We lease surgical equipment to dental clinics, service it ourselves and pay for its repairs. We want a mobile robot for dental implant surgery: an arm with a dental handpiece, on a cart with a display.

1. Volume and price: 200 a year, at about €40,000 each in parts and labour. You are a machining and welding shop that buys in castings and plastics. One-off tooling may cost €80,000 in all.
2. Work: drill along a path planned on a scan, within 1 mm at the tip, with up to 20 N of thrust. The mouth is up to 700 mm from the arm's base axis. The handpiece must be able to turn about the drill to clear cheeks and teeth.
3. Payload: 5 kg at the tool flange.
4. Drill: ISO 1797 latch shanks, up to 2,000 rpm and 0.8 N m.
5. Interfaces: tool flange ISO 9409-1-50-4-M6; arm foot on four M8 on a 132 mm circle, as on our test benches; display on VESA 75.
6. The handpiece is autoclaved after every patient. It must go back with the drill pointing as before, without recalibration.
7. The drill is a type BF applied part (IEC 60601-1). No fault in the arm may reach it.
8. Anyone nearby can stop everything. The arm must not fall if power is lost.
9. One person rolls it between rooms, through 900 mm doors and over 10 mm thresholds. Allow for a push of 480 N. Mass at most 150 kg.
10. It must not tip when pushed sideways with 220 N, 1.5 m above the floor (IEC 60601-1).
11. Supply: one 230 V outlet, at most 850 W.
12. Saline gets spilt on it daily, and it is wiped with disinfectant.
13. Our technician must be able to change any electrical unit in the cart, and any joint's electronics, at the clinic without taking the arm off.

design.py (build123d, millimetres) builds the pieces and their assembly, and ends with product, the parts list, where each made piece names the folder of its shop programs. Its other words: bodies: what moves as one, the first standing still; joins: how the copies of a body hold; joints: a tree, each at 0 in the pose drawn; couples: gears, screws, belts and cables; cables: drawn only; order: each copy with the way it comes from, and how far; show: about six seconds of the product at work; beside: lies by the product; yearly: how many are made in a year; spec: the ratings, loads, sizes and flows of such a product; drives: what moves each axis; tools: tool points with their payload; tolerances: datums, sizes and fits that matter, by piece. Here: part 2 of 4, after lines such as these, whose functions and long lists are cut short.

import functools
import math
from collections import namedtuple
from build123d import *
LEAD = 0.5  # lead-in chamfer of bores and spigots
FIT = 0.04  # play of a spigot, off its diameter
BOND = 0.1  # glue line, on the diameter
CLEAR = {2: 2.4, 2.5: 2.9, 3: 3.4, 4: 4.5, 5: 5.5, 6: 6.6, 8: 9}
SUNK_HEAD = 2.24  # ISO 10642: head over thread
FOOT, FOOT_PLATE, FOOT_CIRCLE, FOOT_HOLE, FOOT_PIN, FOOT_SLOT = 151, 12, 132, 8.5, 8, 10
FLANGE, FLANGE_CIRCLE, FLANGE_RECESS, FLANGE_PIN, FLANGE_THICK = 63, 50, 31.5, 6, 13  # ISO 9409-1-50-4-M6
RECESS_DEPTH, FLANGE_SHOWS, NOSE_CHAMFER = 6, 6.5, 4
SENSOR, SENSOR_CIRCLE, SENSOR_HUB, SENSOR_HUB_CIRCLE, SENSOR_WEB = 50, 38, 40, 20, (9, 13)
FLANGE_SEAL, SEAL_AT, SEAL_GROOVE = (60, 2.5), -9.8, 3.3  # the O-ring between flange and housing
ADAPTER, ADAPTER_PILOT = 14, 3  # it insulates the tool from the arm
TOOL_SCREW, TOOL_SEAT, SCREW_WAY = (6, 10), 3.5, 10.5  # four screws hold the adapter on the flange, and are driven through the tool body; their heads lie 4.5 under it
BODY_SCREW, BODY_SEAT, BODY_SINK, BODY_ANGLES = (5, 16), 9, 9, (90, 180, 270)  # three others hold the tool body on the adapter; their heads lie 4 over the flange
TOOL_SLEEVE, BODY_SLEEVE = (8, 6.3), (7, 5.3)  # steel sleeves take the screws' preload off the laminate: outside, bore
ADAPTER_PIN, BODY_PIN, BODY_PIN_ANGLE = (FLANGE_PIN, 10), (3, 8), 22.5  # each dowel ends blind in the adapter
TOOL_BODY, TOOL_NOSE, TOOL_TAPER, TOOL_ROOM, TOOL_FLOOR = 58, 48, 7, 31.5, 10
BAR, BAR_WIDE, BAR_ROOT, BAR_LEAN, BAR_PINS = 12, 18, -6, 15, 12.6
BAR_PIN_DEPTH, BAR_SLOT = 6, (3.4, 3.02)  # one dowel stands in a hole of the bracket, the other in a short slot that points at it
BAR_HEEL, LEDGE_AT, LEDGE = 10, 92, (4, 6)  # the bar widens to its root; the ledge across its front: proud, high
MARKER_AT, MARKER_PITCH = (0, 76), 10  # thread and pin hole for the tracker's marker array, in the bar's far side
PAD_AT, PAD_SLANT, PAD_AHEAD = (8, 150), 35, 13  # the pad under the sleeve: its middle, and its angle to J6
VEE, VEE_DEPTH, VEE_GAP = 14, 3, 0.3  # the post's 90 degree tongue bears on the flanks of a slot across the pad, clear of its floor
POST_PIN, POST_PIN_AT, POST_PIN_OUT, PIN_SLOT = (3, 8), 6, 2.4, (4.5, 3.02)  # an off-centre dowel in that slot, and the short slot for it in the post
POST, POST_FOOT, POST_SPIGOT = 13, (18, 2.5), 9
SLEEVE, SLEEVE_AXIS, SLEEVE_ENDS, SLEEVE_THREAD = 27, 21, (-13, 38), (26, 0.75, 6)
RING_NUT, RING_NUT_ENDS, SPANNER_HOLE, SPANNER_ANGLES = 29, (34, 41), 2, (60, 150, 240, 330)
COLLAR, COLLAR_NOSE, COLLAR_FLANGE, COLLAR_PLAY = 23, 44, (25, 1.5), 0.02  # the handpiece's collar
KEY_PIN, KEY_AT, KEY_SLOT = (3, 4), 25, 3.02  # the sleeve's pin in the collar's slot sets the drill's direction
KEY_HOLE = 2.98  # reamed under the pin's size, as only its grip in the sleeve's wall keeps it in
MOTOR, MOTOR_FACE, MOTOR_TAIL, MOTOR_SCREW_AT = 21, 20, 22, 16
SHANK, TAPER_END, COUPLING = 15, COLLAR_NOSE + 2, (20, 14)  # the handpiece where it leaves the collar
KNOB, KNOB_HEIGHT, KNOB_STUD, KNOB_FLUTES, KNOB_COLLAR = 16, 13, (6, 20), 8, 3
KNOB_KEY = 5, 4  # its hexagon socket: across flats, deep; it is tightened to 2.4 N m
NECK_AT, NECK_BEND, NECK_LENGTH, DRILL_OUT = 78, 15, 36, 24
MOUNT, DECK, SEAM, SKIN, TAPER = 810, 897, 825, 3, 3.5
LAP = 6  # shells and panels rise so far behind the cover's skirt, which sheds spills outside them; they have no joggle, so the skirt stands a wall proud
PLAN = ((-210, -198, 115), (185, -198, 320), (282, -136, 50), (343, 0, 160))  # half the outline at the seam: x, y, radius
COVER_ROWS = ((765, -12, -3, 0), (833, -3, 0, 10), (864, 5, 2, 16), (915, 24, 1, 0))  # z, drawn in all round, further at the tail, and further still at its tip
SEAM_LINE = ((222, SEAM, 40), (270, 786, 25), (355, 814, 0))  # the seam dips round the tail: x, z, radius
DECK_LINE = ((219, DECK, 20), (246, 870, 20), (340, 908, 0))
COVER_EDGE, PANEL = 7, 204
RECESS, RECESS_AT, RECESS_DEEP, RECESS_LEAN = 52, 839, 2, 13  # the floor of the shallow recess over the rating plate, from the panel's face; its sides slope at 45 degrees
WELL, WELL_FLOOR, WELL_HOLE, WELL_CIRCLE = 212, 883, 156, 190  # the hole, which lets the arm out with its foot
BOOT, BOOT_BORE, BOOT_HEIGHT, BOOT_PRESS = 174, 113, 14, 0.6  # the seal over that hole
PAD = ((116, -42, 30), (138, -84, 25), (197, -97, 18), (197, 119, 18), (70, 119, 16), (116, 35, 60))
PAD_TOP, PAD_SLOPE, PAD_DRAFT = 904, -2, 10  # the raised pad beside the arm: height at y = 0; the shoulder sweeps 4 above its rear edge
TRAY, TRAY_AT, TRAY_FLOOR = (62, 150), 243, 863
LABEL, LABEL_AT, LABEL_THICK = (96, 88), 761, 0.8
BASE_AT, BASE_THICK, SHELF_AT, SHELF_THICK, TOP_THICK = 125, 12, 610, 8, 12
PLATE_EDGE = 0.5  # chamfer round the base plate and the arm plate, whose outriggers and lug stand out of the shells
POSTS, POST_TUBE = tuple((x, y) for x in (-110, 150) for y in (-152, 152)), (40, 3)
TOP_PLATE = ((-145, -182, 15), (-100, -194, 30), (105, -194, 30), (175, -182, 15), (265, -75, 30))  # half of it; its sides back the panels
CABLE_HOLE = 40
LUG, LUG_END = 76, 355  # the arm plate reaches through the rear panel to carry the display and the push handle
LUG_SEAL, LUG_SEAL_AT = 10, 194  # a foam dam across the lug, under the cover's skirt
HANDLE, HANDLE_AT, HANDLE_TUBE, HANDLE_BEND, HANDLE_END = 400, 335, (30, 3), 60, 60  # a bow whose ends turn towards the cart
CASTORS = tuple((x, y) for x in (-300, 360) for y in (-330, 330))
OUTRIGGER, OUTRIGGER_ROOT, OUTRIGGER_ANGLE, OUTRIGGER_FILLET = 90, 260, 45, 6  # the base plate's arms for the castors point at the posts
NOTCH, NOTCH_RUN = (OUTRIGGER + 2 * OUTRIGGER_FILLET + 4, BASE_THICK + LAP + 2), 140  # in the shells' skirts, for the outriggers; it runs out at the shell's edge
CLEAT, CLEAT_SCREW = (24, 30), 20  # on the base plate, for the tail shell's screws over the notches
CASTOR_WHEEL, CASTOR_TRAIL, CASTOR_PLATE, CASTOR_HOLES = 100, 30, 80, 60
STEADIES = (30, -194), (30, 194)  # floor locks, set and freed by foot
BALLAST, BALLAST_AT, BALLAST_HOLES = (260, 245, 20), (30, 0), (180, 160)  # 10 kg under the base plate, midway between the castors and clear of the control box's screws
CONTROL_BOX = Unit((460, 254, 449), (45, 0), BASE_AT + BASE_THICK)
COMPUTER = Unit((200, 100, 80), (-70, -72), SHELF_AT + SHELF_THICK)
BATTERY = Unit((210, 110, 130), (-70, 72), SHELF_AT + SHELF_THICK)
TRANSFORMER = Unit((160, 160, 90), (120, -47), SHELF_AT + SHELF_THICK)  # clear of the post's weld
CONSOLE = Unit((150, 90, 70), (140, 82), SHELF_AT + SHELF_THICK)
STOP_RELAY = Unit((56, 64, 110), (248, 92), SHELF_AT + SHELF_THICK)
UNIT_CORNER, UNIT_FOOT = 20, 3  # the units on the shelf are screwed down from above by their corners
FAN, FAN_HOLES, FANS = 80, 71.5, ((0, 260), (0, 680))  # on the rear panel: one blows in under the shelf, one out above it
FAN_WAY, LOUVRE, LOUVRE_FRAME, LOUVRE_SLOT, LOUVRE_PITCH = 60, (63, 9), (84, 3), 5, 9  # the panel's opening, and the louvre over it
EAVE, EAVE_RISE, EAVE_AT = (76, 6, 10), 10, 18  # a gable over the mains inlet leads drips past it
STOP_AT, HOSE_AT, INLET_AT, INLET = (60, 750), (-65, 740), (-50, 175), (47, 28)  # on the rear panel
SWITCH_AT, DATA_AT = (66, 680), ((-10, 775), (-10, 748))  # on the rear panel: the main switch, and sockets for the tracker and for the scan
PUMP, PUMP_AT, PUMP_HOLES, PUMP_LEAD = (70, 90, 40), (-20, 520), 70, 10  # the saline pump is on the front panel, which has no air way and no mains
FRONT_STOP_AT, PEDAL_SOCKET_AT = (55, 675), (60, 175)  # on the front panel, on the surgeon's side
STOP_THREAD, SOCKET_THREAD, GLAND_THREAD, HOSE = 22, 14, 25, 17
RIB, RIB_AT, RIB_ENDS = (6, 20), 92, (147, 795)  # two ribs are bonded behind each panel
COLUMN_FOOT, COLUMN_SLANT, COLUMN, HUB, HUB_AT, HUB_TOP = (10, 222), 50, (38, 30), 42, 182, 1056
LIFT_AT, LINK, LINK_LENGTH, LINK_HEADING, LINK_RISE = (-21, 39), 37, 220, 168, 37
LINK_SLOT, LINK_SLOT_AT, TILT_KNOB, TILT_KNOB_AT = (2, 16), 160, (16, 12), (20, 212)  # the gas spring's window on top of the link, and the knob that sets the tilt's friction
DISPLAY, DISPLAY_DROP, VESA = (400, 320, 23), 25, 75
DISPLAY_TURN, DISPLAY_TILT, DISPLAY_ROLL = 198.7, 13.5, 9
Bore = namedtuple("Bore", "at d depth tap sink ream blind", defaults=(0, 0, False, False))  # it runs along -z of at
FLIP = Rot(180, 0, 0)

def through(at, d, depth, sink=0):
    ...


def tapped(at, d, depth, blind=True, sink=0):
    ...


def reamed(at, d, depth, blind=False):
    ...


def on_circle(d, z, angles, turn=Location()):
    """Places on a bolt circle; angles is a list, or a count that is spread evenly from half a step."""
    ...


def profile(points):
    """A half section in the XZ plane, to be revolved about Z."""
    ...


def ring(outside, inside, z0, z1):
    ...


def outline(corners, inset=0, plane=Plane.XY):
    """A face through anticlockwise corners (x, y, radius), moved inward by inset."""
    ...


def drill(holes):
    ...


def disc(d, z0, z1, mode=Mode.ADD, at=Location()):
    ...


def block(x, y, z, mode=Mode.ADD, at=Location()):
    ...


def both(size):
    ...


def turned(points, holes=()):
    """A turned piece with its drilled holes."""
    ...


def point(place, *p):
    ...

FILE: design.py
def tool_flange_profile():
    return [(0, 1.5 - FLANGE_THICK), (SENSOR_HUB / 2, 1.5 - FLANGE_THICK), (SENSOR_HUB / 2, -FLANGE_THICK, 0.3), (FLANGE / 2, -FLANGE_THICK, LEAD), (FLANGE / 2, 0, LEAD),
            (FLANGE_RECESS / 2, 0, LEAD), (FLANGE_RECESS / 2, -RECESS_DEPTH), (0, -RECESS_DEPTH)]


def tool_flange_holes():
    return [*(tapped(at, 6, 8) for at in on_circle(FLANGE_CIRCLE, 0, 4)), *(reamed(at, FLANGE_PIN, 6, True) for at in on_circle(FLANGE_CIRCLE, 0, [0])),
            *(through(at, CLEAR[4], FLANGE_THICK - RECESS_DEPTH, SUNK_HEAD * 4) for at in on_circle(SENSOR_HUB_CIRCLE, -RECESS_DEPTH, 6))]


def make_tool_flange():
    with BuildPart() as part:
        revolve(profile(tool_flange_profile()), Axis.Z)
        revolve(profile(ring(FLANGE + 1, FLANGE_SEAL[0], SEAL_AT - SEAL_GROOVE / 2, SEAL_AT + SEAL_GROOVE / 2)), Axis.Z, mode=Mode.SUBTRACT)
        drill(tool_flange_holes())
    return part.part


def make_flange_seal():
    with BuildPart() as part:
        Torus(sum(FLANGE_SEAL) / 2, FLANGE_SEAL[1] / 2)
    return part.part


def make_tool_socket():
    """An angled socket that looks along the tool, with its screwed dust cap."""
    with BuildPart() as part:
        revolve(profile([(0, -8), (4, -8), (4, 0), (5, 0), (5, 9, 1), (0, 9)]), Axis.Z)
        add(turned([(0, 0), (3.5, 0), (3.5, 17), (4.4, 17), (4.4, 25, 1.2), (0, 25)]).moved(Pos(0, 0, 4.6) * Rot(0, -90, 0)))
    return part.part


# ================================================================ the tool
PAD_PLACE = Pos(PAD_AT[0], 0, PAD_AT[1]) * Rot(0, 90 - PAD_SLANT, 0) * Rot(0, 0, 180)  # x along the handpiece, z up through the post
SLEEVE_PLACE = PAD_PLACE * Pos(0, 0, SLEEVE_AXIS) * Rot(0, 90, 0) * Rot(0, 0, 180)  # z along the motor, x away from the post
NECK_PLACE = Pos(0, 0, NECK_AT) * Rot(0, NECK_BEND, 0)
HEAD_PLACE = NECK_PLACE * Pos(0, 0, NECK_LENGTH) * Rot(0, 90 - NECK_BEND + 3, 0)  # z from the drill's tip to the push button
BODY_PIN_PLACE = Rot(0, 0, BODY_PIN_ANGLE) * Pos(FLANGE_CIRCLE / 2, 0, ADAPTER)


def adapter_profile():
    pilot, top = (FLANGE_RECESS - FIT) / 2, (TOOL_ROOM - FIT) / 2
    return [(10, -ADAPTER_PILOT, LEAD), (pilot, -ADAPTER_PILOT, LEAD), (pilot, 0), (FLANGE / 2, 0, LEAD), (FLANGE / 2, ADAPTER, LEAD), (top, ADAPTER), (top, ADAPTER + ADAPTER_PILOT, LEAD), (10, ADAPTER + ADAPTER_PILOT, LEAD)]


def adapter_holes():
    return [*(through(at, TOOL_SLEEVE[0] + BOND, TOOL_SEAT) for at in on_circle(FLANGE_CIRCLE, 0, 4, FLIP)),
            *(through(at, BODY_SLEEVE[0] + BOND, ADAPTER - BODY_SEAT) for at in on_circle(FLANGE_CIRCLE, ADAPTER, BODY_ANGLES)),
            reamed(Pos(FLANGE_CIRCLE / 2, 0, 0) * FLIP, FLANGE_PIN, ADAPTER_PIN[1] / 2, True), reamed(BODY_PIN_PLACE, BODY_PIN[0], BODY_PIN[1] / 2, True)]


def make_adapter():
    """No metal runs through it: it parts the drill, a type BF applied part, from the arm by 4 mm of creepage or more (IEC 60601-1)."""
    with BuildPart() as part:
        revolve(profile(adapter_profile()), Axis.Z)
        for at in on_circle(FLANGE_CIRCLE, 0, 4):
            disc(SCREW_WAY, TOOL_SEAT, ADAPTER, Mode.SUBTRACT, at)
        for at in on_circle(FLANGE_CIRCLE, 0, BODY_ANGLES):
            disc(BODY_SINK, 0, BODY_SEAT, Mode.SUBTRACT, at)
        drill(adapter_holes())
    return part.part


def make_screw_plug():
    """It keeps saline from bridging a screw's head to the tool body, and is pulled out by its stub."""
    r, z0, z1 = SCREW_WAY / 2 + 0.1, TOOL_SEAT + TOOL_SCREW[0], TOOL_BODY - TOOL_TAPER - 1
    return turned([(0, z0), (r, z0, 1), (r, z1), (1.5, z1), (1.5, z1 + 3, LEAD), (0, z1 + 3)])


def tool_body_profile():
    room = TOOL_BODY - TOOL_FLOOR
    return [(0, room), (TOOL_ROOM / 2, room), (TOOL_ROOM / 2, ADAPTER, LEAD), (FLANGE / 2, ADAPTER, LEAD), (FLANGE / 2, TOOL_BODY - TOOL_TAPER), (TOOL_NOSE / 2, TOOL_BODY), (0, TOOL_BODY)]


def bar_pins(turn=Location()):
    return [Pos(BAR_ROOT, y, TOOL_BODY) * turn for y in both(BAR_PINS)]


def tool_body_holes():
    size, length = BODY_SCREW
    return [*(through(at, SCREW_WAY, TOOL_BODY - ADAPTER) for at in on_circle(FLANGE_CIRCLE, ADAPTER, 4, FLIP)), reamed(BODY_PIN_PLACE * FLIP, BODY_PIN[0], BODY_PIN[1] / 2 + 1, True),
            *(tapped(at, size, length + BODY_SEAT - ADAPTER + 2) for at in on_circle(FLANGE_CIRCLE, ADAPTER, BODY_ANGLES, FLIP)),
            through(Pos(BAR_ROOT, 0, TOOL_BODY), CLEAR[5], TOOL_FLOOR), *(reamed(at, 3, 7, True) for at in bar_pins())]


def make_tool_body():
    return turned(tool_body_profile(), tool_body_holes())


def bracket_corners():
    """The bracket from the side (x, z): the bar leans from the tool's nose up to the pad."""
    lean, slant = math.radians(BAR_LEAN), math.radians(PAD_SLANT)
    half = BAR / 2 / math.cos(lean)
    pad = lambda x, z: point(PAD_PLACE, x, 0, z)[::2]

    def knee(root, z):
        x0, z0 = pad(0, z)
        run = ((x0 - root) * math.cos(slant) + (z0 - TOOL_BODY) * math.sin(slant)) / math.sin(lean + slant)
        return root + run * math.sin(lean), TOOL_BODY + run * math.cos(lean)

    front = lambda z, proud, radius: (BAR_ROOT - half + (z - TOOL_BODY) * math.tan(lean) - proud, z, radius)
    low, high = (LEDGE_AT + z for z in both(LEDGE[1]))
    return [(BAR_ROOT - half, TOOL_BODY, 0), (BAR_HEEL, TOOL_BODY, 0), (BAR_HEEL, TOOL_BODY + (BAR_HEEL - BAR_ROOT - half) / math.tan(lean), 30),
            (*knee(BAR_ROOT + half, 0), 8), (*pad(PAD_AHEAD, 0), 1), (*pad(PAD_AHEAD, -BAR), 1), (*knee(BAR_ROOT - half, -BAR), 6),
            front(high + 3, 0, 3.5), front(high, LEDGE[0], 1), front(low, LEDGE[0], 1), front(low - 3, 0, 3.5)]


def bracket_holes():
    floor, marker = PAD_PLACE * Pos(0, 0, -VEE_DEPTH), [Pos(MARKER_AT[0], BAR_WIDE / 2, MARKER_AT[1] + z) * Rot(-90, 0, 0) for z in both(MARKER_PITCH)]
    return [tapped(Pos(BAR_ROOT, 0, TOOL_BODY) * FLIP, 5, 9), reamed(bar_pins(FLIP)[0], 3, BAR_PIN_DEPTH, True), through(floor, CLEAR[KNOB_STUD[0]], BAR - VEE_DEPTH),
            reamed(floor * Pos(0, POST_PIN_AT, 0), POST_PIN[0], POST_PIN[1] - POST_PIN_OUT, True), reamed(marker[0], 3, 4, True), tapped(marker[1], 4, 8)]


def bracket_slot():
    with BuildSketch(Plane(bar_pins()[1])) as sketch:
        SlotOverall(*BAR_SLOT, rotation=90)
    return sketch.sketch


def vee(depth, top):
    """The slot's section, from that depth up to a height over the pad."""
    return outline([(depth - VEE / 2, -depth, 0), (VEE / 2 - depth, -depth, 0), (VEE / 2 + top, top, 0), (-VEE / 2 - top, top, 0)], 0, Plane.XZ)


def make_bracket():
    with BuildPart() as part:
        extrude(outline(bracket_corners(), 0, Plane.XZ), BAR_WIDE / 2, both=True)
        extrude(PAD_PLACE * vee(VEE_DEPTH, 1), BAR_WIDE, both=True, mode=Mode.SUBTRACT)
        extrude(bracket_slot(), BAR_PIN_DEPTH, mode=Mode.SUBTRACT)
        drill(bracket_holes())
    return part.part


POST_TOP, POST_BOTTOM = SLEEVE_AXIS - SLEEVE / 2 + 1.7, VEE_GAP - VEE_DEPTH


def post_profile():
    spigot_, foot = (POST_SPIGOT - BOND) / 2, POST_FOOT[0] / 2
    return [(0, POST_BOTTOM), (foot, POST_BOTTOM, 0.3), (foot, POST_FOOT[1], 0.3), (POST / 2, POST_FOOT[1]), (POST / 2, POST_TOP), (spigot_, POST_TOP), (spigot_, POST_TOP + 1), (0, POST_TOP + 1)]


def post_holes():
    return [tapped(Pos(0, 0, POST_TOP + 1), KNOB_STUD[0], POST_TOP + 1 - POST_BOTTOM, False)]


def post_slot():
    with BuildSketch(Plane.XY.offset(POST_BOTTOM)) as sketch:
        with Locations((0, POST_PIN_AT)):
            SlotOverall(*PIN_SLOT)
    return sketch.sketch


def make_sleeve_post():
    """The knob draws its tongue down between the flanks; turned round, it stands on the dowel and doesn't seat."""
    with BuildPart() as part:
        revolve(profile(post_profile()), Axis.Z)
        extrude(vee(-POST_BOTTOM, POST_TOP + 1), POST_FOOT[0], both=True, mode=Mode.INTERSECT)
        extrude(post_slot(), POST_PIN_OUT, mode=Mode.SUBTRACT)
        drill(post_holes())
    return part.part


def sleeve_profile():
    (z0, z1), (size, _, length), step = SLEEVE_ENDS, SLEEVE_THREAD, MOTOR_FACE - 1
    return [(MOTOR / 2, z0, LEAD), (SLEEVE / 2, z0, LEAD), (SLEEVE / 2, z1 - length), (size / 2, z1 - length), (size / 2, z1, 0.3), (COLLAR / 2, z1, 0.3), (COLLAR / 2, step), (MOTOR / 2, step)]


def under_sleeve(r, z):
    return Pos(-r, 0, z) * Rot(0, -90, 0)


def sleeve_holes():
    return [tapped(under_sleeve(SLEEVE / 2, MOTOR_SCREW_AT), 3, (SLEEVE - MOTOR) / 2 + 0.3, False), reamed(under_sleeve(SLEEVE / 2, KEY_AT), KEY_HOLE, (SLEEVE - COLLAR) / 2 + 0.3)]


def make_sleeve():
    under = Pos(-SLEEVE_AXIS, 0, 0) * Rot(0, 90, 0)
    with BuildPart() as part:
        revolve(profile(sleeve_profile()), Axis.Z)
        disc(POST + 0.2, 0, POST_TOP, Mode.SUBTRACT, under)  # the post's seat
        disc(POST_SPIGOT, 0, SLEEVE_AXIS, Mode.SUBTRACT, under)
        drill(sleeve_holes())
    return part.part


FLANGE_FRONT = SLEEVE_ENDS[1] + COLLAR_FLANGE[1]


def collar_profile():
    bore, out, flange = (COUPLING[0] + BOND) / 2, (COLLAR - COLLAR_PLAY) / 2, COLLAR_FLANGE[0] / 2
    return [(bore, MOTOR_FACE, 0.3), (out, MOTOR_FACE, 0.3), (out, SLEEVE_ENDS[1]), (flange, SLEEVE_ENDS[1], 0.2), (flange, FLANGE_FRONT, 0.2), (out, FLANGE_FRONT), (out, COLLAR_NOSE, 0.3), (bore, COLLAR_NOSE, 0.3)]


def key_slot():
    """Open to the collar's rear end."""
    with BuildSketch(Plane.YZ.offset(-COLLAR)) as sketch:
        with Locations((0, KEY_AT + KEY_PIN[0])):
            SlotOverall(4 * KEY_PIN[0], KEY_SLOT, rotation=90, align=(Align.MAX, Align.CENTER))
    return sketch.sketch


def make_handpiece_collar():
    """It is bonded on the handpiece and is autoclaved with it. Its outside, slot and flange bring the drill back to its calibrated place."""
    with BuildPart() as part:
        revolve(profile(collar_profile()), Axis.Z)
        extrude(key_slot(), COLLAR, mode=Mode.SUBTRACT)
    return part.part


def make_collar_seal():
    """The collar's epoxy is poured on until it fills the wedge over the handpiece's taper, and is wiped flush with the collar's nose."""
    rear, bore, start = COUPLING[0] / 2, (COUPLING[0] + BOND) / 2, MOTOR_FACE + COUPLING[1]
    shank = rear + (SHANK / 2 - rear) * (COLLAR_NOSE - start) / (TAPER_END - start)
    return turned([(rear, start), (bore, start), (bore, COLLAR_NOSE - 0.3), (bore + 0.3, COLLAR_NOSE), (shank, COLLAR_NOSE)])


def ring_nut_profile(size=SLEEVE_THREAD[0]):
    """size: its bore, which is smaller before the thread is cut."""
    (z0, z1), lip = RING_NUT_ENDS, COLLAR / 2 + 0.1
    return [(size / 2, z0, 0.3 + (SLEEVE_THREAD[0] - size) / 2), (RING_NUT / 2, z0, LEAD), (RING_NUT / 2, z1, 1), (lip, z1, 0.3), (lip, FLANGE_FRONT), (size / 2, FLANGE_FRONT)]


def ring_nut_holes():
    return [through(at, SPANNER_HOLE, (RING_NUT - SLEEVE_THREAD[0]) / 2 + 0.6) for at in on_circle(RING_NUT, sum(RING_NUT_ENDS) / 2, SPANNER_ANGLES, Rot(0, 90, 0))]


def make_ring_nut():
    """A pin spanner draws it up, and it clamps the collar's flange to the sleeve's end."""
    return turned(ring_nut_profile(), ring_nut_holes())


def knob_profile():
    r = KNOB_STUD[0] / 2
    return [(0, -KNOB_HEIGHT), (KNOB / 2, -KNOB_HEIGHT, 1), (KNOB / 2, 0, LEAD), (r - 0.7, 0), (r - 0.7, 2), (r, 2), (r, KNOB_STUD[1], 0.6), (0, KNOB_STUD[1])]


def knob_holes():
    return [Bore(Pos(0, 0, -KNOB_HEIGHT) * FLIP, KNOB_KEY[0], KNOB_KEY[1] + 2, blind=True)]


def make_knob():
    with BuildPart() as part:
        revolve(profile(knob_profile()), Axis.Z)
        for at in on_circle(KNOB + 2, 0, KNOB_FLUTES):
            disc(4, -KNOB_HEIGHT, -KNOB_COLLAR, Mode.SUBTRACT, at)
        drill(knob_holes())
        with BuildSketch(Plane.XY.offset(-KNOB_HEIGHT)):
            RegularPolygon(KNOB_KEY[0] / 2 + 0.05, 6, major_radius=False)
        extrude(amount=KNOB_KEY[1], mode=Mode.SUBTRACT)
    return part.part


MOTOR_END = SLEEVE_ENDS[0] - MOTOR_TAIL


def make_micromotor():
    """Its nose is a short ISO 3964 coupling."""
    r, z0 = (MOTOR - FIT) / 2, SLEEVE_ENDS[0] - 0.5
    return turned([(0, MOTOR_END), (7, MOTOR_END, 1), (7.5, MOTOR_END + 6), (r + 1, z0 - 4), (r + 1, z0), (r, z0), (r, MOTOR_FACE, LEAD), (4.93, MOTOR_FACE), (4.93, MOTOR_FACE + 22, LEAD), (0, MOTOR_FACE + 22)])


def make_handpiece():
    bend = [(Pos(0, 0, NECK_AT - 12), 13), (Pos(0.8, 0, NECK_AT) * Rot(0, NECK_BEND / 2, 0), 12.3), (NECK_PLACE * Pos(0, 0, 12), 11)]
    rear = COUPLING[0] / 2
    with BuildPart() as part:
        revolve(profile([(0, MOTOR_FACE), (rear, MOTOR_FACE, 0.3), (rear, MOTOR_FACE + COUPLING[1]), (SHANK / 2, TAPER_END), (6.5, NECK_AT - 12), (0, NECK_AT - 12)]), Axis.Z)
        loft([Face(Wire([Edge.make_circle(d / 2, Plane(at))])) for at, d in bend])
        add(turned([(0, 12), (5.5, 12), (4.2, 25), (3.7, NECK_LENGTH), (0, NECK_LENGTH)]).moved(NECK_PLACE))
        add(turned([(0, -7), (3.5, -7), (4.8, -4), (4.8, 5), (4, 5), (4, 7, 0.8), (0, 7)]).moved(HEAD_PLACE))  # the head with its push button
        disc(1.6, -11, 0, at=NECK_PLACE * Pos(3.4, 0, 30) * Rot(0, -18, 0))  # the spray pipe takes the saline tube; its channel through the head is left out
        disc(4.1, -7, 3, Mode.SUBTRACT, HEAD_PLACE)
        disc(9.9, MOTOR_FACE, MOTOR_FACE + 23, Mode.SUBTRACT)
    return part.part


def make_chuck():
    """With the latch that the push button opens, and the flat that drives the drill."""
    with BuildPart() as part:
        revolve(profile([(1.175, -7.5), (2, -7.5), (2, 2.9), (0, 2.9), (0, 2), (1.175, 2), (1.175, 1), (0.8, 1), (1.175, 0.4)]), Axis.Z)
        block((0.65, 1.4), both(2.2), (-0.6, 2.2))
    return part.part


def make_drill():
    """A twist drill on an ISO 1797 latch shank, 2.35 mm."""
    with BuildPart() as part:
        revolve(profile([(0, -DRILL_OUT - 3), (1, -DRILL_OUT - 2.4), (1, -12), (1.175, -11), (1.175, 0.3), (0.75, 0.3), (0.75, 1.05), (1.175, 1.05), (1.175, 2, 0.3), (0, 2)]), Axis.Z)
        for y in both(1.9):
            disc(1.2, -DRILL_OUT - 4, -14, Mode.SUBTRACT, Pos(0, y, 0))  # straight flutes
        block((0.625, 2), both(3), (-0.7, 2), Mode.SUBTRACT)  # the driving flat
    return part.part


RELIEF, RELIEF_BEND, RELIEF_TURN, RELIEF_TWIST, RELIEF_TAIL, RIB_PITCH = 20, 40, 55, 28, 36, 4  # the motor cable's ribbed strain relief
RELIEF_ARC = RELIEF_BEND * math.radians(RELIEF_TURN)


def relief_place(run):
    """So far along the ribbed part, z pointing away from the motor."""
    bend = Rot(0, RELIEF_TURN * min(run / RELIEF_ARC, 1), 0)
    return Rot(0, 0, RELIEF_TWIST) * Pos(-RELIEF_BEND, 0, MOTOR_END - RELIEF) * bend * Pos(RELIEF_BEND, 0, -max(run - RELIEF_ARC, 0)) * FLIP


def make_strain_relief():
    with BuildPart() as part:
        revolve(profile([(0, MOTOR_END), (5, MOTOR_END), (3, MOTOR_END - RELIEF), (0, MOTOR_END - RELIEF)]), Axis.Z)
        add(turned([(0, -8), (3, -8, 0.3), (3, 0, 0.3), (0, 0)]).moved(relief_place(RELIEF_ARC + RELIEF_TAIL)))  # the ferrule at its end
        for k in range(int((RELIEF_ARC + RELIEF_TAIL - 8) / RIB_PITCH) + 1):
            add(turned([(0, -0.6 * RIB_PITCH), (2.5, -0.6 * RIB_PITCH), (2.5, -0.7), (4, -0.7), (4, 0.7), (2.8, 0.7), (2.8, 0.6 * RIB_PITCH), (0, 0.6 * RIB_PITCH)]).moved(relief_place(k * RIB_PITCH)))
    return part.part


def make_tube_clip():
    """It grips the 5 mm cable, and is open for a 3 mm tube."""
    with BuildPart() as part:
        with BuildSketch():
            Circle(3.2)
            with Locations((4.7, 0)):
                Circle(2.2)
                Circle(1.5, mode=Mode.SUBTRACT)
                Rectangle(3, 2, align=(Align.MIN, Align.CENTER), mode=Mode.SUBTRACT)
            Circle(2.45, mode=Mode.SUBTRACT)
        extrude(amount=3, both=True)
    return part.part


# ================================================================ the cart
SLOPE = math.tan(math.radians(TAPER))
SHELL_FOOT = BASE_AT - 5

def plan(tail=0, tip=0):
    """The cart's outline, the same on both sides; tail draws its right end in, and tip blunts it."""
    half = [(x - tail * (x > 0) - tip * (y == 0), y, r) for x, y, r in PLAN]
    return half + [(x, -y, r) for x, y, r in half[-2::-1]]


def plan_at(z, wall=0):
    """The lower shells' outline at a height."""
    return outline(plan(), wall - (SEAM - 15 - z) * SLOPE, Plane.XY.offset(z))


def below(line, drop=0):
    """All that lies under a line (x, z, radius) that runs level to the left."""
    corners = [(-400, -100, 0), (line[-1][0] + 60, -100, 0), (line[-1][0] + 60, line[-1][1], 0), (line[-1][0], line[-1][1], 20), *line[-2::-1], (-400, line[0][1], 0)]
    return Solid.extrude(outline(corners, drop, Plane.XZ.offset(-400)), (0, -800, 0))


def side_plane(side, wall=0):
    """The outside of the front (-1) or rear (1) panel: x across, y upward from the floor, z outward."""
    lean = math.radians(TAPER)
    return Plane((0, side * (-PLAN[0][1] + (SEAM - 15) * SLOPE), 0), (-side, 0, 0), (0, side * math.cos(lean), math.sin(lean))).offset(-wall)


@functools.cache
def cover_body(wall=0):
    """The top cover's outside, or with a wall its inside."""
    tilt = Plane(Pos(0, 0, PAD_TOP) * Rot(-PAD_SLOPE, 0, 0)).offset(-1.05 * wall)
    lean = math.tan(math.radians(PAD_DRAFT))
    with BuildPart() as pad:
        loft([outline(PAD, 1.08 * wall + z * lean, Plane.XY.offset(DECK + z)) for z in (-10, 55)], ruled=True)
        split(bisect_by=tilt, keep=Keep.BOTTOM)
        fillet(pad.faces().filter_by(lambda f: f.normal_at().dot(tilt.z_dir) > 0.999)[0].edges(), SKIN + 1 - wall)
    with BuildPart() as part:
        loft([outline(plan(*end), inset + (1.05 if inset > 0 else 0.99) * wall, Plane.XY.offset(z)) for z, inset, *end in COVER_ROWS])
        add(below(DECK_LINE, wall), mode=Mode.INTERSECT)
        deck = [f for f in part.faces() if f.normal_at().Z > 0.6]
        fillet([e for f in deck for e in f.edges() if sum(e in g.edges() for g in deck) == 1], COVER_EDGE - wall)
        add(pad.part)
        revolve(profile([(0, WELL_FLOOR - wall), (WELL / 2 - 3 + 0.95 * wall, WELL_FLOOR - wall), (WELL / 2 + 3 + 0.95 * wall, WELL_FLOOR + 28 - wall), (0, WELL_FLOOR + 28 - wall)]), Axis.Z, mode=Mode.SUBTRACT)
        tray = [(TRAY_AT + i * TRAY[0] / 2, j * TRAY[1] / 2, 16) for i, j in ((-1, -1), (1, -1), (1, 1), (-1, 1))]
        loft([outline(tray, inset - 0.95 * wall, Plane.XY.offset(TRAY_FLOOR + z - wall)) for z, inset in ((0, 4), (40, -4))], ruled=True, mode=Mode.SUBTRACT)
        fillet(rim_edges(part), SKIN + 1 - wall)
        floor = [(-RECESS / 2, 0, 0), (RECESS / 2, 0, 0), (RECESS / 2, DECK - RECESS_AT + 5, 0), (-RECESS / 2, DECK - RECESS_AT + 5, 0)]
        sill = Plane(side_plane(-1, RECESS_DEEP).location * Pos(0, up_panel(RECESS_AT), 0) * Rot(TAPER - RECESS_LEAN, 0, 0))
        loft([outline(floor, -0.41 * wall - out, sill.offset(out - wall)) for out in (0, 12)], ruled=True, mode=Mode.SUBTRACT)
    return part.part


def rim_edges(part):
    """Where the walls of the well and the tray meet the deck."""
    in_well = lambda box: abs(box.size.X - WELL) < 8 and box.min.Z > DECK - SKIN - 1 and box.size.Z < 0.1
    in_tray = lambda box: box.min.X > TRAY_AT - TRAY[0] / 2 - 8 and box.max.X < TRAY_AT + TRAY[0] / 2 + 8 and max(box.max.Y, -box.min.Y) < TRAY[1] / 2 + 8 and box.min.Z > TRAY_FLOOR + 1
    return [e for e in part.edges() if in_well(e.bounding_box()) or in_tray(e.bounding_box())]


def cover_screws():
    return [*on_circle(WELL_CIRCLE, WELL_FLOOR, (30, 150, 210, 330)), *(Pos(TRAY_AT, y, TRAY_FLOOR) for y in both(TRAY[1] / 2 + 25))]


TRAY_SOCKET = Pos(TRAY_AT - 8, -18, TRAY_FLOOR)


def cover_holes():
    return [*(through(at, CLEAR[6], SKIN + 1) for at in cover_screws()), through(TRAY_SOCKET, SOCKET_THREAD + 0.2, SKIN + 1)]


def make_top_cover():
    with BuildPart() as part:
        add(cover_body())
        add(cover_body(SKIN), mode=Mode.SUBTRACT)
        add(below(SEAM_LINE), mode=Mode.SUBTRACT)
        disc(WELL_HOLE, WELL_FLOOR - 10, WELL_FLOOR + 5, Mode.SUBTRACT)
        drill(cover_holes())
    return part.part


SCREW_ROWS = BASE_AT + BASE_THICK / 2 + 0.5, SHELF_AT + SHELF_THICK / 2 + 0.5  # shells and panels are screwed to the plates' edges


def up_panel(z):
    return z / math.cos(math.radians(TAPER))


def panel_screws():
    """On a side plane."""
    return [(x, up_panel(z)) for z in SCREW_ROWS for x in both(PANEL - 50)]


CASTOR_PLACES = [Pos(x, y, BASE_AT) * Rot(0, 0, math.copysign(OUTRIGGER_ANGLE if x > 0 else 180 - OUTRIGGER_ANGLE, y)) for x, y in CASTORS]  # x points outward
STEADY_PLACES = [Pos(x, y, BASE_AT) * Rot(0, 0, math.copysign(90, y)) for x, y in STEADIES]


def by_outrigger(p):
    return any(abs(y) < OUTRIGGER / 2 + 15 and x > -OUTRIGGER_ROOT and z < 2 * BASE_THICK for x, y, z in (point(place.inverse(), *p) for place in CASTOR_PLACES))


def notch_span(place):
    """Across an outrigger, and on towards the cart's middle, so that the shell slides off level."""
    side = math.copysign(1, place.position.X * place.position.Y)
    return sorted((-side * NOTCH[0] / 2, side * NOTCH_RUN))


def in_notch(p):
    spots = ((notch_span(place), point(place.inverse(), *p)) for place in CASTOR_PLACES)
    return any(y0 < y < y1 and x > -OUTRIGGER_ROOT and z < NOTCH[1] for (y0, y1), (x, y, z) in spots)


CLEAT_ROW = BASE_AT + BASE_THICK + CLEAT_SCREW + (SKIN + 0.1) * math.sin(math.radians(TAPER))


def shell_screws(end):
    """On the outside of the nose (-1) or tail (1) shell, z pointing outward: in the middle of each long curve, beside an outrigger, or over its notch."""
    places = []
    for z in SCREW_ROWS:
        for edge in plan_at(z).edges().filter_by(GeomType.CIRCLE).sort_by(Axis.Y):
            if end * (edge @ 0.5).X > 0 and edge.radius > 110:
                here = next(edge @ t for t in (0.5, 0.25, 0.75) if not by_outrigger(edge @ t))
                out = (here - edge.arc_center).normalized()
                rise = up_panel(CLEAT_ROW - z) * in_notch(here)
                places.append(Pos(here) * Rot(0, 0, math.degrees(math.atan2(out.Y, out.X))) * Rot(0, 90 - TAPER, 0) * Pos(-rise, 0, 0))
    return places


def outriggers(end):
    return [place for place in CASTOR_PLACES if end * place.position.X > 0]


def shell_holes(end):
    return [through(at, CLEAR[5], SKIN + 1) for at in shell_screws(end)]


@functools.cache
def skin_screws():
    return [*shell_screws(-1), *shell_screws(1), *(side_plane(side).location * Pos(*at) for side in (-1, 1) for at in panel_screws())]


@functools.cache
def shell_body(wall=0, past=0):
    with BuildPart() as part:
        loft([plan_at(z, wall) for z in (SHELL_FOOT - past, SEAM + LAP + past)], ruled=True)
    return part.part


def make_shell(end):
    with BuildPart() as part:
        add(shell_body())
        add(shell_body(SKIN, 5), mode=Mode.SUBTRACT)
        split(bisect_by=Plane((end * (PANEL / 2 + 0.5), 0, 0), z_dir=(end, 0, 0)))
        add(below(SEAM_LINE, -LAP), mode=Mode.INTERSECT)
        for place in outriggers(end):
            block((-OUTRIGGER_ROOT, 0), notch_span(place), (-BASE_THICK, NOTCH[1]), Mode.SUBTRACT, place)
        drill(shell_holes(end))
    return part.part


def panel_face(side):
    with BuildSketch() as sketch:
        with Locations((0, SHELL_FOOT)):
            Rectangle(PANEL - 1, up_panel(SEAM + LAP) - SHELL_FOOT, align=(Align.CENTER, Align.MIN))
        with Locations(*panel_screws()):
            Circle(CLEAR[5] / 2, mode=Mode.SUBTRACT)
        with Locations(*((STOP_AT, SWITCH_AT) if side > 0 else [FRONT_STOP_AT])):
            Circle((STOP_THREAD + 0.3) / 2, mode=Mode.SUBTRACT)
        with Locations(*(DATA_AT if side > 0 else [PEDAL_SOCKET_AT])):
            Circle((SOCKET_THREAD + 0.3) / 2, mode=Mode.SUBTRACT)
        if side < 0:
            with Locations(PUMP_AT):
                Circle(PUMP_LEAD / 2, mode=Mode.SUBTRACT)
                with GridLocations(0, PUMP_HOLES, 1, 2):
                    Circle(CLEAR[4] / 2, mode=Mode.SUBTRACT)
        else:
            with Locations(*FANS):
                RectangleRounded(FAN_WAY, FAN_WAY, 6, mode=Mode.SUBTRACT)
                with GridLocations(FAN_HOLES, FAN_HOLES, 2, 2):
                    Circle(CLEAR[4] / 2, mode=Mode.SUBTRACT)
            with Locations(HOSE_AT):
                Circle((GLAND_THREAD + 0.3) / 2, mode=Mode.SUBTRACT)
            with Locations((-COLUMN_FOOT[0], up_panel(MOUNT - TOP_THICK - 1))):
                RectangleRounded(LUG + 2, 40, 1, align=(Align.CENTER, Align.MIN), mode=Mode.SUBTRACT)  # open, so that the panel comes off past the display's column
            with Locations(INLET_AT):
                Rectangle(*INLET, mode=Mode.SUBTRACT)
    return sketch.sketch


def make_panel(side):
    with BuildPart() as part:
        extrude(panel_face(side), SKIN)
    return part.part


def make_panel_rib():
    """It stands on its long edge."""
    length = up_panel(RIB_ENDS[1] - RIB_ENDS[0])
    with BuildPart() as part:
        extrude(outline([(0, 0, 0), (length, 0, 0), (length - RIB[1], RIB[1], 5), (RIB[1], RIB[1], 5)]), RIB[0])
    return part.part


def make_inlet_eave():
    (width, leg, proud), rise = EAVE, EAVE_RISE
    with BuildPart() as part:
        extrude(outline([(-width / 2, 0, 2), (0, rise, 5), (width / 2, 0, 2), (width / 2, leg, 2), (0, rise + leg, 5), (-width / 2, leg, 2)]), proud)
    return part.part


def make_lug_seal():
    """It is drawn free; the panel's notch squeezes its ends, and the edge of the cover's skirt its top."""
    with BuildPart() as part:
        block(both(LUG + 4), (0, SEAM + LAP - MOUNT), (0, LUG_SEAL))
    return part.part


def make_rating_plate():
    with BuildPart() as part:
        with BuildSketch():
            RectangleRounded(*LABEL, 2)
        extrude(amount=LABEL_THICK)
    return part.part


def foot_seal_profile():
    """A boot: from the top of its bore, down and out under its skirt to the lip, and back over the top."""
    bore, collar, lip, root = BOOT_BORE / 2, BOOT_BORE / 2 + 4, BOOT / 2, BOOT_HEIGHT / 2
    return [(bore, BOOT_HEIGHT), (bore, root), (collar, root), (lip - 1.5, -BOOT_PRESS), (lip, -BOOT_PRESS), (lip, 1.5), (collar, root + 3), (collar, BOOT_HEIGHT)]


def make_foot_seal():
    """Its bore and its lip are drawn free. It is stretched on the foot, and its lip presses on the well's floor; turned up, it bares the foot's screws."""
    return turned(foot_seal_profile())


def box_screws():
    """Under the control box, z pointing down."""
    (length, width, _), (x, y), z = CONTROL_BOX
    return [Pos(x + i, y + j, z) * FLIP for i in both(0.7 * length) for j in both(0.7 * width)]


def unit_corners(unit):
    return [Pos(unit.at[0] + x, unit.at[1] + y, unit.on) for x in both(unit.size[0] - UNIT_CORNER) for y in both(unit.size[1] - UNIT_CORNER)]


def castor_screws():
    """Castors and floor locks have the same plate."""
    return [place * Pos(i, j, 0) * FLIP for place in CASTOR_PLACES + STEADY_PLACES for i in both(CASTOR_HOLES) for j in both(CASTOR_HOLES)]


def ballast_screws():
    """Under the base plate, z pointing down."""
    return [Pos(BALLAST_AT[0] + x, BALLAST_AT[1] + y, BASE_AT) * FLIP for x in both(BALLAST_HOLES[0]) for y in both(BALLAST_HOLES[1])]


def edge_holes(z):
    """The threads for shells and panels in the edge of the plate at that height."""
    return [tapped(at * Pos(0, 0, -SKIN), 4, 9) for at in skin_screws() if abs(at.position.Z - z) < 1]


def base_face():
    body = Pos(0, 0, -BASE_AT - BASE_THICK) * plan_at(BASE_AT + BASE_THICK, SKIN + 0.1)
    with BuildSketch() as sketch:
        add(body)
        with Locations(*(place * Pos(OUTRIGGER / 2, 0, -BASE_AT) for place in CASTOR_PLACES)):
            RectangleRounded(OUTRIGGER_ROOT + OUTRIGGER / 2, OUTRIGGER, 12, align=(Align.MAX, Align.CENTER))
        fillet([corner for corner in sketch.vertices(Select.LAST) if body.distance_to(corner) < 0.01], OUTRIGGER_FILLET)
    return sketch.sketch


def base_holes():
    """The castors' threads lie open on top of the outriggers, and are countersunk there."""
    return [*(through(at * Pos(0, 0, BASE_THICK), CLEAR[6], BASE_THICK) for at in box_screws()),
            *(tapped(at * FLIP * Pos(0, 0, BASE_THICK), 8, BASE_THICK, False, 8 + 2 * PLATE_EDGE) for at in castor_screws()),
            *(tapped(at, 8, BASE_THICK, False) for at in ballast_screws()),
            tapped(EARTH, 5, BASE_THICK, False), *edge_holes(BASE_AT + BASE_THICK / 2)]


EARTH = Pos(20, 165, BASE_AT + BASE_THICK)


def plate_edges(part):
    """A plate's outline, above and below."""
    return [edge for face in part.faces().filter_by(Axis.Z) for edge in face.outer_wire().edges()]


def make_base_plate():
    with BuildPart() as part:
        extrude(Pos(0, 0, BASE_AT) * base_face(), BASE_THICK)
        chamfer(plate_edges(part), PLATE_EDGE)
        drill(base_holes())
    return part.part


def make_ballast_plate():
    """It keeps the cart from tipping when the arm is stretched out."""
    length, width, thick = BALLAST
    with BuildPart() as part:
        with BuildSketch(Plane.XY.offset(BASE_AT - thick)):
            with Locations(BALLAST_AT):
                RectangleRounded(length, width, 10)
        extrude(amount=thick)
        chamfer(plate_edges(part), PLATE_EDGE)
        drill([through(at * Pos(0, 0, thick), CLEAR[8], thick) for at in ballast_screws()])
    return part.part


def cleat_face():
    depth, height = CLEAT
    return outline([(-depth, 0, 0), (0, 0, 0), (-height * SLOPE, height, 2), (-depth, height, 6)])


def cleat_holes():
    return [tapped(Pos(-CLEAT_SCREW * SLOPE, CLEAT_SCREW, BASE_THICK / 2) * Rot(0, 0, TAPER) * Rot(0, 90, -90), 4, 9)]


def make_shell_cleat():
    with BuildPart() as part:
        extrude(cleat_face(), BASE_THICK)
        drill(cleat_holes())
    return part.part


SHELF_UNITS = {"Computer": COMPUTER, "Battery": BATTERY, "Isolating transformer": TRANSFORMER, "Motor console": CONSOLE, "Stop relay": STOP_RELAY}
CABLE_WAY, CABLE_WAYS, AIR_WAY, AIR_WAY_AT = (110, 26), ((20, 160), (-20, -160)), (50, 110), (250, 0)  # through the shelf
SHELF_RELIEF = -150, 196  # its sides are cut back, so that the nose shell can drop clear of the cover's skirt


def shelf_face():
    with BuildSketch() as sketch:
        add(Pos(0, 0, -SHELF_AT - SHELF_THICK) * plan_at(SHELF_AT + SHELF_THICK, SKIN + 0.1))
        with Locations(*CABLE_WAYS):
            RectangleRounded(*CABLE_WAY, 10, mode=Mode.SUBTRACT)
        with Locations(AIR_WAY_AT):
            RectangleRounded(*AIR_WAY, 10, mode=Mode.SUBTRACT)
        with GridLocations(2 * RIB_AT, sketch.sketch.bounding_box().size.Y, 2, 2):
            RectangleRounded(RIB[0] + 3, 2 * RIB[1] + 4, 2, mode=Mode.SUBTRACT)  # for the panels' ribs
        with Locations(*((SHELF_RELIEF[0], y) for y in both(2 * SHELF_RELIEF[1] + 20))):
            Rectangle(-SHELF_RELIEF[0] - RIB_AT, 20, align=(Align.MIN, Align.CENTER), mode=Mode.SUBTRACT)
    return sketch.sketch


def vent_holes(z, thick):
    """They let the air out of the posts as these are welded shut."""
    return [through(Pos(x, y, z), CLEAR[6], thick) for x, y in POSTS]


def shelf_holes():
    return [*(tapped(at, 6, SHELF_THICK, False) for unit in SHELF_UNITS.values() for at in unit_corners(unit)), *edge_holes(SHELF_AT + SHELF_THICK / 2),
            *vent_holes(SHELF_AT + SHELF_THICK, SHELF_THICK)]


def make_shelf():
    with BuildPart() as part:
        extrude(Pos(0, 0, SHELF_AT) * shelf_face(), SHELF_THICK)
        drill(shelf_holes())
    return part.part


LOWER_POST, UPPER_POST = SHELF_AT - BASE_AT - BASE_THICK, MOUNT - TOP_THICK - SHELF_AT - SHELF_THICK


def make_frame_post(length):
    size, wall = POST_TUBE
    with BuildPart() as part:
        with BuildSketch():
            RectangleRounded(size, size, 2 * wall)
            RectangleRounded(size - 2 * wall, size - 2 * wall, wall, mode=Mode.SUBTRACT)
        extrude(amount=length)
    return part.part


CABLE_HOLES = (0, 0), point(TRAY_SOCKET)[:2]


def top_face():
    with BuildSketch() as sketch:
        left, right, rear = COLUMN_FOOT[0] - LUG / 2, COLUMN_FOOT[0] + LUG / 2, -TOP_PLATE[1][1]
        back = [(x, -y, r) for x, y, r in TOP_PLATE[::-1]]
        add(outline([*TOP_PLATE, *back[:3], (right, rear, 1), (right, LUG_END, 8), (left, LUG_END, 8), (left, rear, 1), *back[3:]]))
        with Locations(*CABLE_HOLES):
            Circle(CABLE_HOLE / 2, mode=Mode.SUBTRACT)
    return sketch.sketch


def column_screws():
    return [Pos(COLUMN_FOOT[0] + x, COLUMN_FOOT[1], MOUNT) * FLIP for x in both(48)]


def top_holes():
    return [*(tapped(at, 8, TOP_THICK, False) for at in on_circle(FOOT_CIRCLE, MOUNT, 4)), *(reamed(at, FOOT_PIN, FOOT_PIN, True) for at in on_circle(FOOT_CIRCLE, MOUNT, (0, 180))),
            *(tapped(Pos(*point(at)[:2], MOUNT), 5, TOP_THICK, False) for at in cover_screws()), *(through(at * Pos(0, 0, TOP_THICK), CLEAR[8], TOP_THICK) for at in column_screws()),
            *vent_holes(MOUNT, TOP_THICK)]


def make_arm_plate():
    with BuildPart() as part:
        extrude(Pos(0, 0, MOUNT - TOP_THICK) * top_face(), TOP_THICK)
        chamfer(plate_edges(part), PLATE_EDGE)
        drill(top_holes())
    return part.part


def make_push_handle():
    """Its bar lies along x."""
    size, wall = HANDLE_TUBE
    end = -HANDLE_BEND - HANDLE_END
    with BuildPart() as part:
        with BuildLine() as path:
            FilletPolyline((-HANDLE / 2, end), (-HANDLE / 2, 0), (HANDLE / 2, 0), (HANDLE / 2, end), radius=HANDLE_BEND)
        with BuildSketch(Plane(HANDLE_ENDS[0])):
            Circle(size / 2)
            Circle(size / 2 - wall, mode=Mode.SUBTRACT)
        sweep(path=path.wire())
    return part.part


HANDLE_ENDS = [Pos(x, -HANDLE_BEND - HANDLE_END, 0) * Rot(90, 0, 0) for x in both(HANDLE)]


# ================================================================ bought parts of the cart
def make_handle_plug():
    """Its ribs are drawn free."""
    r, bore = HANDLE_TUBE[0] / 2, HANDLE_TUBE[0] / 2 - HANDLE_TUBE[1]
    ribs = [p for z in (-15, -10, -5) for p in ((bore - 1, z), (bore + 0.3, z + 2), (bore + 0.3, z + 3), (bore - 1, z + 3))]
    return turned([(0, -15), *ribs, (bore - 1, 0), (r, 0), (r, 5, 2), (0, 5)])


def box_holes():
    return [tapped(at, 6, 10) for at in box_screws()]


def make_unit(unit):
    (length, width, height), (x, y) = unit.size, unit.at
    with BuildPart() as part:
        with BuildSketch(Plane.XY.offset(unit.on)):
            with Locations((x, y)):
                RectangleRounded(length, width, 6)
        extrude(amount=height)
        if unit is CONTROL_BOX:
            drill(box_holes())
        else:
            for at in unit_corners(unit):
                block(both(UNIT_CORNER + 1), both(UNIT_CORNER + 1), (UNIT_FOOT, height), Mode.SUBTRACT, at)
                drill([through(at * Pos(0, 0, UNIT_FOOT), CLEAR[6], UNIT_FOOT)])
    return part.part


def make_edge_guard():
    """Lines a cable way of the shelf."""
    with BuildPart() as part:
        for grow, z0, z1, mode in ((3, -1.5, 0, Mode.ADD), (0, 0, SHELF_THICK, Mode.ADD), (3, SHELF_THICK, SHELF_THICK + 1.5, Mode.ADD), (-1.5, -1.5, SHELF_THICK + 1.5, Mode.SUBTRACT)):
            with BuildSketch(Plane.XY.offset(z0)):
                RectangleRounded(CABLE_WAY[0] + 2 * grow, CABLE_WAY[1] + 2 * grow, 10 + grow)
            extrude(amount=z1 - z0, mode=mode)
    return part.part


def make_castor_fork():
    """z = 0 under the base plate."""
    axle = Pos(CASTOR_TRAIL, 0, CASTOR_WHEEL / 2 - BASE_AT) * Rot(90, 0, 0)
    with BuildPart() as part:
        block(both(CASTOR_PLATE), both(CASTOR_PLATE), (-3, 0))
        disc(44, -18, -3)
        for y in (-21, 18):
            extrude(outline([(CASTOR_TRAIL - 14, -88, 8), (CASTOR_TRAIL + 14, -88, 8), (CASTOR_TRAIL + 14, -18, 4), (-22, -18, 0)], 0, Plane.XZ.offset(y)), 3)
        block((-22, CASTOR_TRAIL + 10), both(42), (-21, -18))
        block((CASTOR_TRAIL + 10, CASTOR_TRAIL + 62), both(28), (-22, -19))  # the brake pedal
        disc(12, -20, 20, at=axle)
        drill([through(Pos(i, j, 0), CLEAR[8], 3) for i in both(CASTOR_HOLES) for j in both(CASTOR_HOLES)])
    return part.part


def make_castor_wheel():
    r = CASTOR_WHEEL / 2
    return turned([(6.05, -17.8), (12, -17.8), (12, -8), (r - 12, -8), (r - 12, -16), (r, -16, 5), (r, 16, 5), (r - 12, 16), (r - 12, 8), (12, 8), (12, 17.8), (6.05, 17.8)])


def make_steadying_foot():
    """A floor lock, z = 0 under the base plate. One tread presses its sprung pad onto the floor, the other frees it; it is drawn set, in one piece"""
    with BuildPart() as part:
        block(both(CASTOR_PLATE), both(CASTOR_PLATE), (-3, 0))
        revolve(profile([(0, -3), (19, -3), (19, -80, 1), (14, -80), (14, 13 - BASE_AT), (30, 13 - BASE_AT, 3), (30, -BASE_AT), (0, -BASE_AT)]), Axis.Z)
        for reach, z in ((110, -95), (80, -45)):
            extrude(outline([(10, -70, 0), (reach - 25, z - 3, 0), (reach - 25, z + 3, 0), (10, -55, 0)], 0, Plane.XZ), 8, both=True)
            block((reach - 35, reach), both(40), (z - 3, z + 3))
        drill([through(Pos(i, j, 0), CLEAR[8], 3) for i in both(CASTOR_HOLES) for j in both(CASTOR_HOLES)])
    return part.part


def fan_holes():
    return [through(Pos(x, y, 0), CLEAR[4], 25) for x in both(FAN_HOLES) for y in both(FAN_HOLES)]


def make_fan():
    with BuildPart() as part:
        block(both(FAN), both(FAN), (-25, 0))
        revolve(profile(ring(FAN - 4, 32, -25, 0)), Axis.Z, mode=Mode.SUBTRACT)
        for angle in range(0, 360, 60):
            block((14, FAN / 2 - 1), both(1.5), (-22, -3), at=Rot(0, 0, angle) * Pos(0, 0, -12) * Rot(30, 0, 0) * Pos(0, 0, 12))
        drill(fan_holes())
    return part.part


def make_fan_louvre():
    """z = 0 on the panel; its slots fall outward."""
    with BuildPart() as part:
        with BuildSketch():
            RectangleRounded(LOUVRE_FRAME[0], LOUVRE_FRAME[0], 5)
        extrude(amount=LOUVRE_FRAME[1])
        block(both(LOUVRE[0]), both(LOUVRE[0]), (0, LOUVRE[1]))
        for k in range(6):
            block(both(FAN_WAY), both(LOUVRE_SLOT), both(3 * LOUVRE[1]), Mode.SUBTRACT, Pos(0, (k - 2.5) * LOUVRE_PITCH, LOUVRE[1] / 2) * Rot(45, 0, 0))
        drill([through(hole.at * Pos(0, 0, LOUVRE_FRAME[1]), CLEAR[4], LOUVRE_FRAME[1]) for hole in fan_holes()])
    return part.part


def make_stop_button():
    return turned([(0, -38), (9, -38), (9, -12), (STOP_THREAD / 2, -12), (STOP_THREAD / 2, 0), (15, 0), (15, 6), (9, 6), (9, 16), (20, 16), (20, 26, 4), (0, 28)])


def make_main_switch():
    with BuildPart() as part:
        revolve(profile([(0, -38), (9, -38), (9, -12), (STOP_THREAD / 2, -12), (STOP_THREAD / 2, 0), (15, 0), (15, 8, 2), (0, 8)]), Axis.Z)
        block(both(7), both(26), (8, 22))
    return part.part


def pump_holes():
    return [tapped(Pos(0, y, 0) * FLIP, 4, 9) for y in both(PUMP_HOLES)]


def make_pump():
    """z = 0 on the panel. The sterile tube is laid into the slot of its roller head."""
    width, height, thick = PUMP
    with BuildPart() as part:
        with BuildSketch():
            RectangleRounded(width, height, 8)
        extrude(amount=thick)
        revolve(profile([(0, thick), (28, thick), (28, thick + 18, 3), (0, thick + 18)]), Axis.Z)
        block(both(width), (14, 19), (thick + 6, thick + 18), Mode.SUBTRACT)
        disc(PUMP_LEAD - 1, -SKIN - 5, 0)  # its lead's grommet
        drill(pump_holes())
    return part.part


def make_panel_socket():
    return turned([(0, -18), (5, -18), (5, -12), (SOCKET_THREAD / 2, -12), (SOCKET_THREAD / 2, 0), (9, 0), (9, 2), (6, 2), (6, 16, 1), (0, 16)])


def make_nut(size, flats, height):
    with BuildPart() as part:
        with BuildSketch():
            RegularPolygon(flats / 2, 6, major_radius=False)
            Circle(size / 2, mode=Mode.SUBTRACT)
        extrude(amount=height)
        corner = flats / math.sqrt(3)
        revolve(profile([(0, 0), (flats / 2 - 0.05, 0), (corner + 0.1, height / 5), (corner + 0.1, 0.8 * height), (flats / 2 - 0.05, height), (0, height)]), Axis.Z, mode=Mode.INTERSECT)
    return part.part


def make_lock_nut():
    """ISO 10511 M4."""
    with BuildPart() as part:
        add(make_nut(4, 7, 3.2))
        revolve(profile([(2, 3.2), (3.3, 3.2), (2.8, 5), (2, 5)]), Axis.Z)
    return part.part


def make_grommet(hole, thick):
    r = hole / 2
    return turned([(r - 2, -thick - 2), (r + 2, -thick - 2, 1), (r + 2, -thick), (r, -thick), (r, 0), (r + 3, 0), (r + 3, 2, 1), (r - 2, 2)])


def make_gland():
    """Its dome nut grips the display's hose."""
    with BuildPart() as part:
        revolve(profile([(HOSE / 2, -11), (GLAND_THREAD / 2, -11, LEAD), (GLAND_THREAD / 2, 0), (14, 0), (14, 24, 4), (HOSE / 2, 24)]), Axis.Z)
        for z, height in ((0, 5), (9, 10)):
            add(make_nut(GLAND_THREAD, 29, height).moved(Pos(0, 0, z)))
    return part.part


def make_mains_inlet():
    """IEC 60320 C14."""
    with BuildPart() as part:
        block(both(INLET[0] - 0.4), both(INLET[1] - 0.4), (-30, 0))
        block(both(INLET[0] + 4), both(INLET[1] + 4), (0, 2))
        block((-20, 4), both(16), (-14, 2), Mode.SUBTRACT)
        block((9, 20), both(18), (2, 5))
        for side in (-1, 1):
            barb = [(INLET[1] / 2 - 0.2, -SKIN - 5, 0), (INLET[1] / 2 + 0.5, -SKIN - 0.05, 0), (INLET[1] / 2 - 0.2, -SKIN - 0.05, 0)]
            extrude(Rot(0, 0, 90 + 90 * side) * outline(barb, 0, Plane.YZ), 6, both=True)
    return part.part


def make_earth_lug():
    with BuildPart() as part:
        disc(10, 0, 0.8)
        block((0, 10), both(5), (0, 0.8))
        disc(4.5, 9, 18, at=Pos(0, 0, 2.3) * Rot(0, 90, 0))
        disc(5.3, 0, 1, Mode.SUBTRACT)
    return part.part


def make_pedal():
    """Two hold-to-run treads with a latching stop between them; its lead enters at the high end."""
    with BuildPart() as part:
        extrude(outline([(-60, 0, 2), (60, 0, 2), (60, 22, 6), (-60, 10, 4)], 0, Plane.YZ), 110, both=True)
        for x in both(140):
            extrude(outline([(-56, 6, 0), (56, 6, 0), (56, 36, 8), (-56, 17, 4)], 0, Plane.YZ.offset(x)), 36, both=True)
        add(turned([(0, 10), (12, 10), (12, 40), (20, 40), (20, 50, 4), (0, 52)]).moved(Pos(0, 25, 0)))
    return part.part


# ================================================================ the display and its support
HUB_PLACE = Pos(HUB_AT, COLUMN_FOOT[1], HUB_TOP) * Rot(0, 0, LINK_HEADING)  # x along the upper link, seen from above
LIFT_PLACE = HUB_PLACE * Pos(LIFT_AT[0], 0, LIFT_AT[1]) * Rot(0, 90 - LINK_RISE, 0)  # z along the upper link
TILT_AT = point(LIFT_PLACE, 0, 0, LINK_LENGTH)
TILT_PLACE = Pos(*TILT_AT) * Rot(0, 0, DISPLAY_TURN) * Rot(0, 90 - DISPLAY_TILT, 0) * Rot(0, 0, 90)  # z towards the viewer, x across
HEAD_REACH, DISPLAY_BACK = 62, 25
TILT_KNOB_PLACE = Pos(TILT_KNOB_AT[0], 0, TILT_KNOB_AT[1]) * Rot(0, LINK_RISE, 0)  # on the link, lying level
VESA_PLACE = TILT_PLACE * Pos(0, 0, HEAD_REACH) * Rot(0, 0, DISPLAY_ROLL)
DISPLAY_PLACE = VESA_PLACE * Pos(0, -DISPLAY_DROP, 0)


def column_holes():
    return [tapped(at, 8, 15) for at in column_screws()]


def cable_clip(length, proud):
    """A loop for leads, along z and standing out along x."""
    with BuildPart() as part:
        extrude(outline([(-3, -length / 2, 0), (proud, 4 - length / 2, 3), (proud, length / 2 - 4, 3), (-3, length / 2, 0)], 0, Plane.XZ), 10, both=True)
        block((2.5, proud - 2), both(22), both(length - 12), Mode.SUBTRACT)
    return part.part


def make_support_column():
    x, y = COLUMN_FOOT
    slant = math.radians(COLUMN_SLANT)
    half, top = COLUMN[0] / 2 / math.sin(slant), MOUNT + (HUB_AT - x) * math.tan(slant)
    with BuildPart() as part:
        extrude(outline([(x - half, MOUNT, 0), (x + half, MOUNT, 0), (HUB_AT + 8, top - 18, 0), (HUB_AT + 8, top + 24, 0), (HUB_AT - 4, top + 24, 0)], 0, Plane.XZ.offset(-y)), COLUMN[1] / 2, both=True)
        fillet([e for e in part.edges() if e.length > 100], 4)
        block(both(LUG - 4), both(COLUMN[1] + 2), (0, 24), at=Pos(x, y, MOUNT))
        for run in (150, 230):
            add(cable_clip(22, 7).moved(Pos(x + half, y, MOUNT) * Rot(0, 90 - COLUMN_SLANT, 0) * Pos(-2, 0, run)))
        disc(HUB, top - 12, HUB_TOP, at=Pos(HUB_AT, y, 0))
        disc(16, HUB_TOP - 30, HUB_TOP, Mode.SUBTRACT, Pos(HUB_AT, y, 0))
        drill(column_holes())
    return part.part


def make_support_swivel():
    pivot = Pos(LIFT_AT[0], 0, LIFT_AT[1]) * Rot(90, 0, 0)
    with BuildPart() as part:
        disc(15.9, -29, 0)
        disc(HUB - 4, 0, 15)
        block((LIFT_AT[0] - 10, 10), both(13.8), (15, LIFT_AT[1]))
        disc(24, -6.9, 6.9, at=pivot)
        disc(10, -16, 16, at=pivot)
        disc(4, 5.5, 7, Mode.SUBTRACT, Pos(5, 0, 33) * Rot(-90, 0, 0))  # the socket of its friction screw
    return part.part
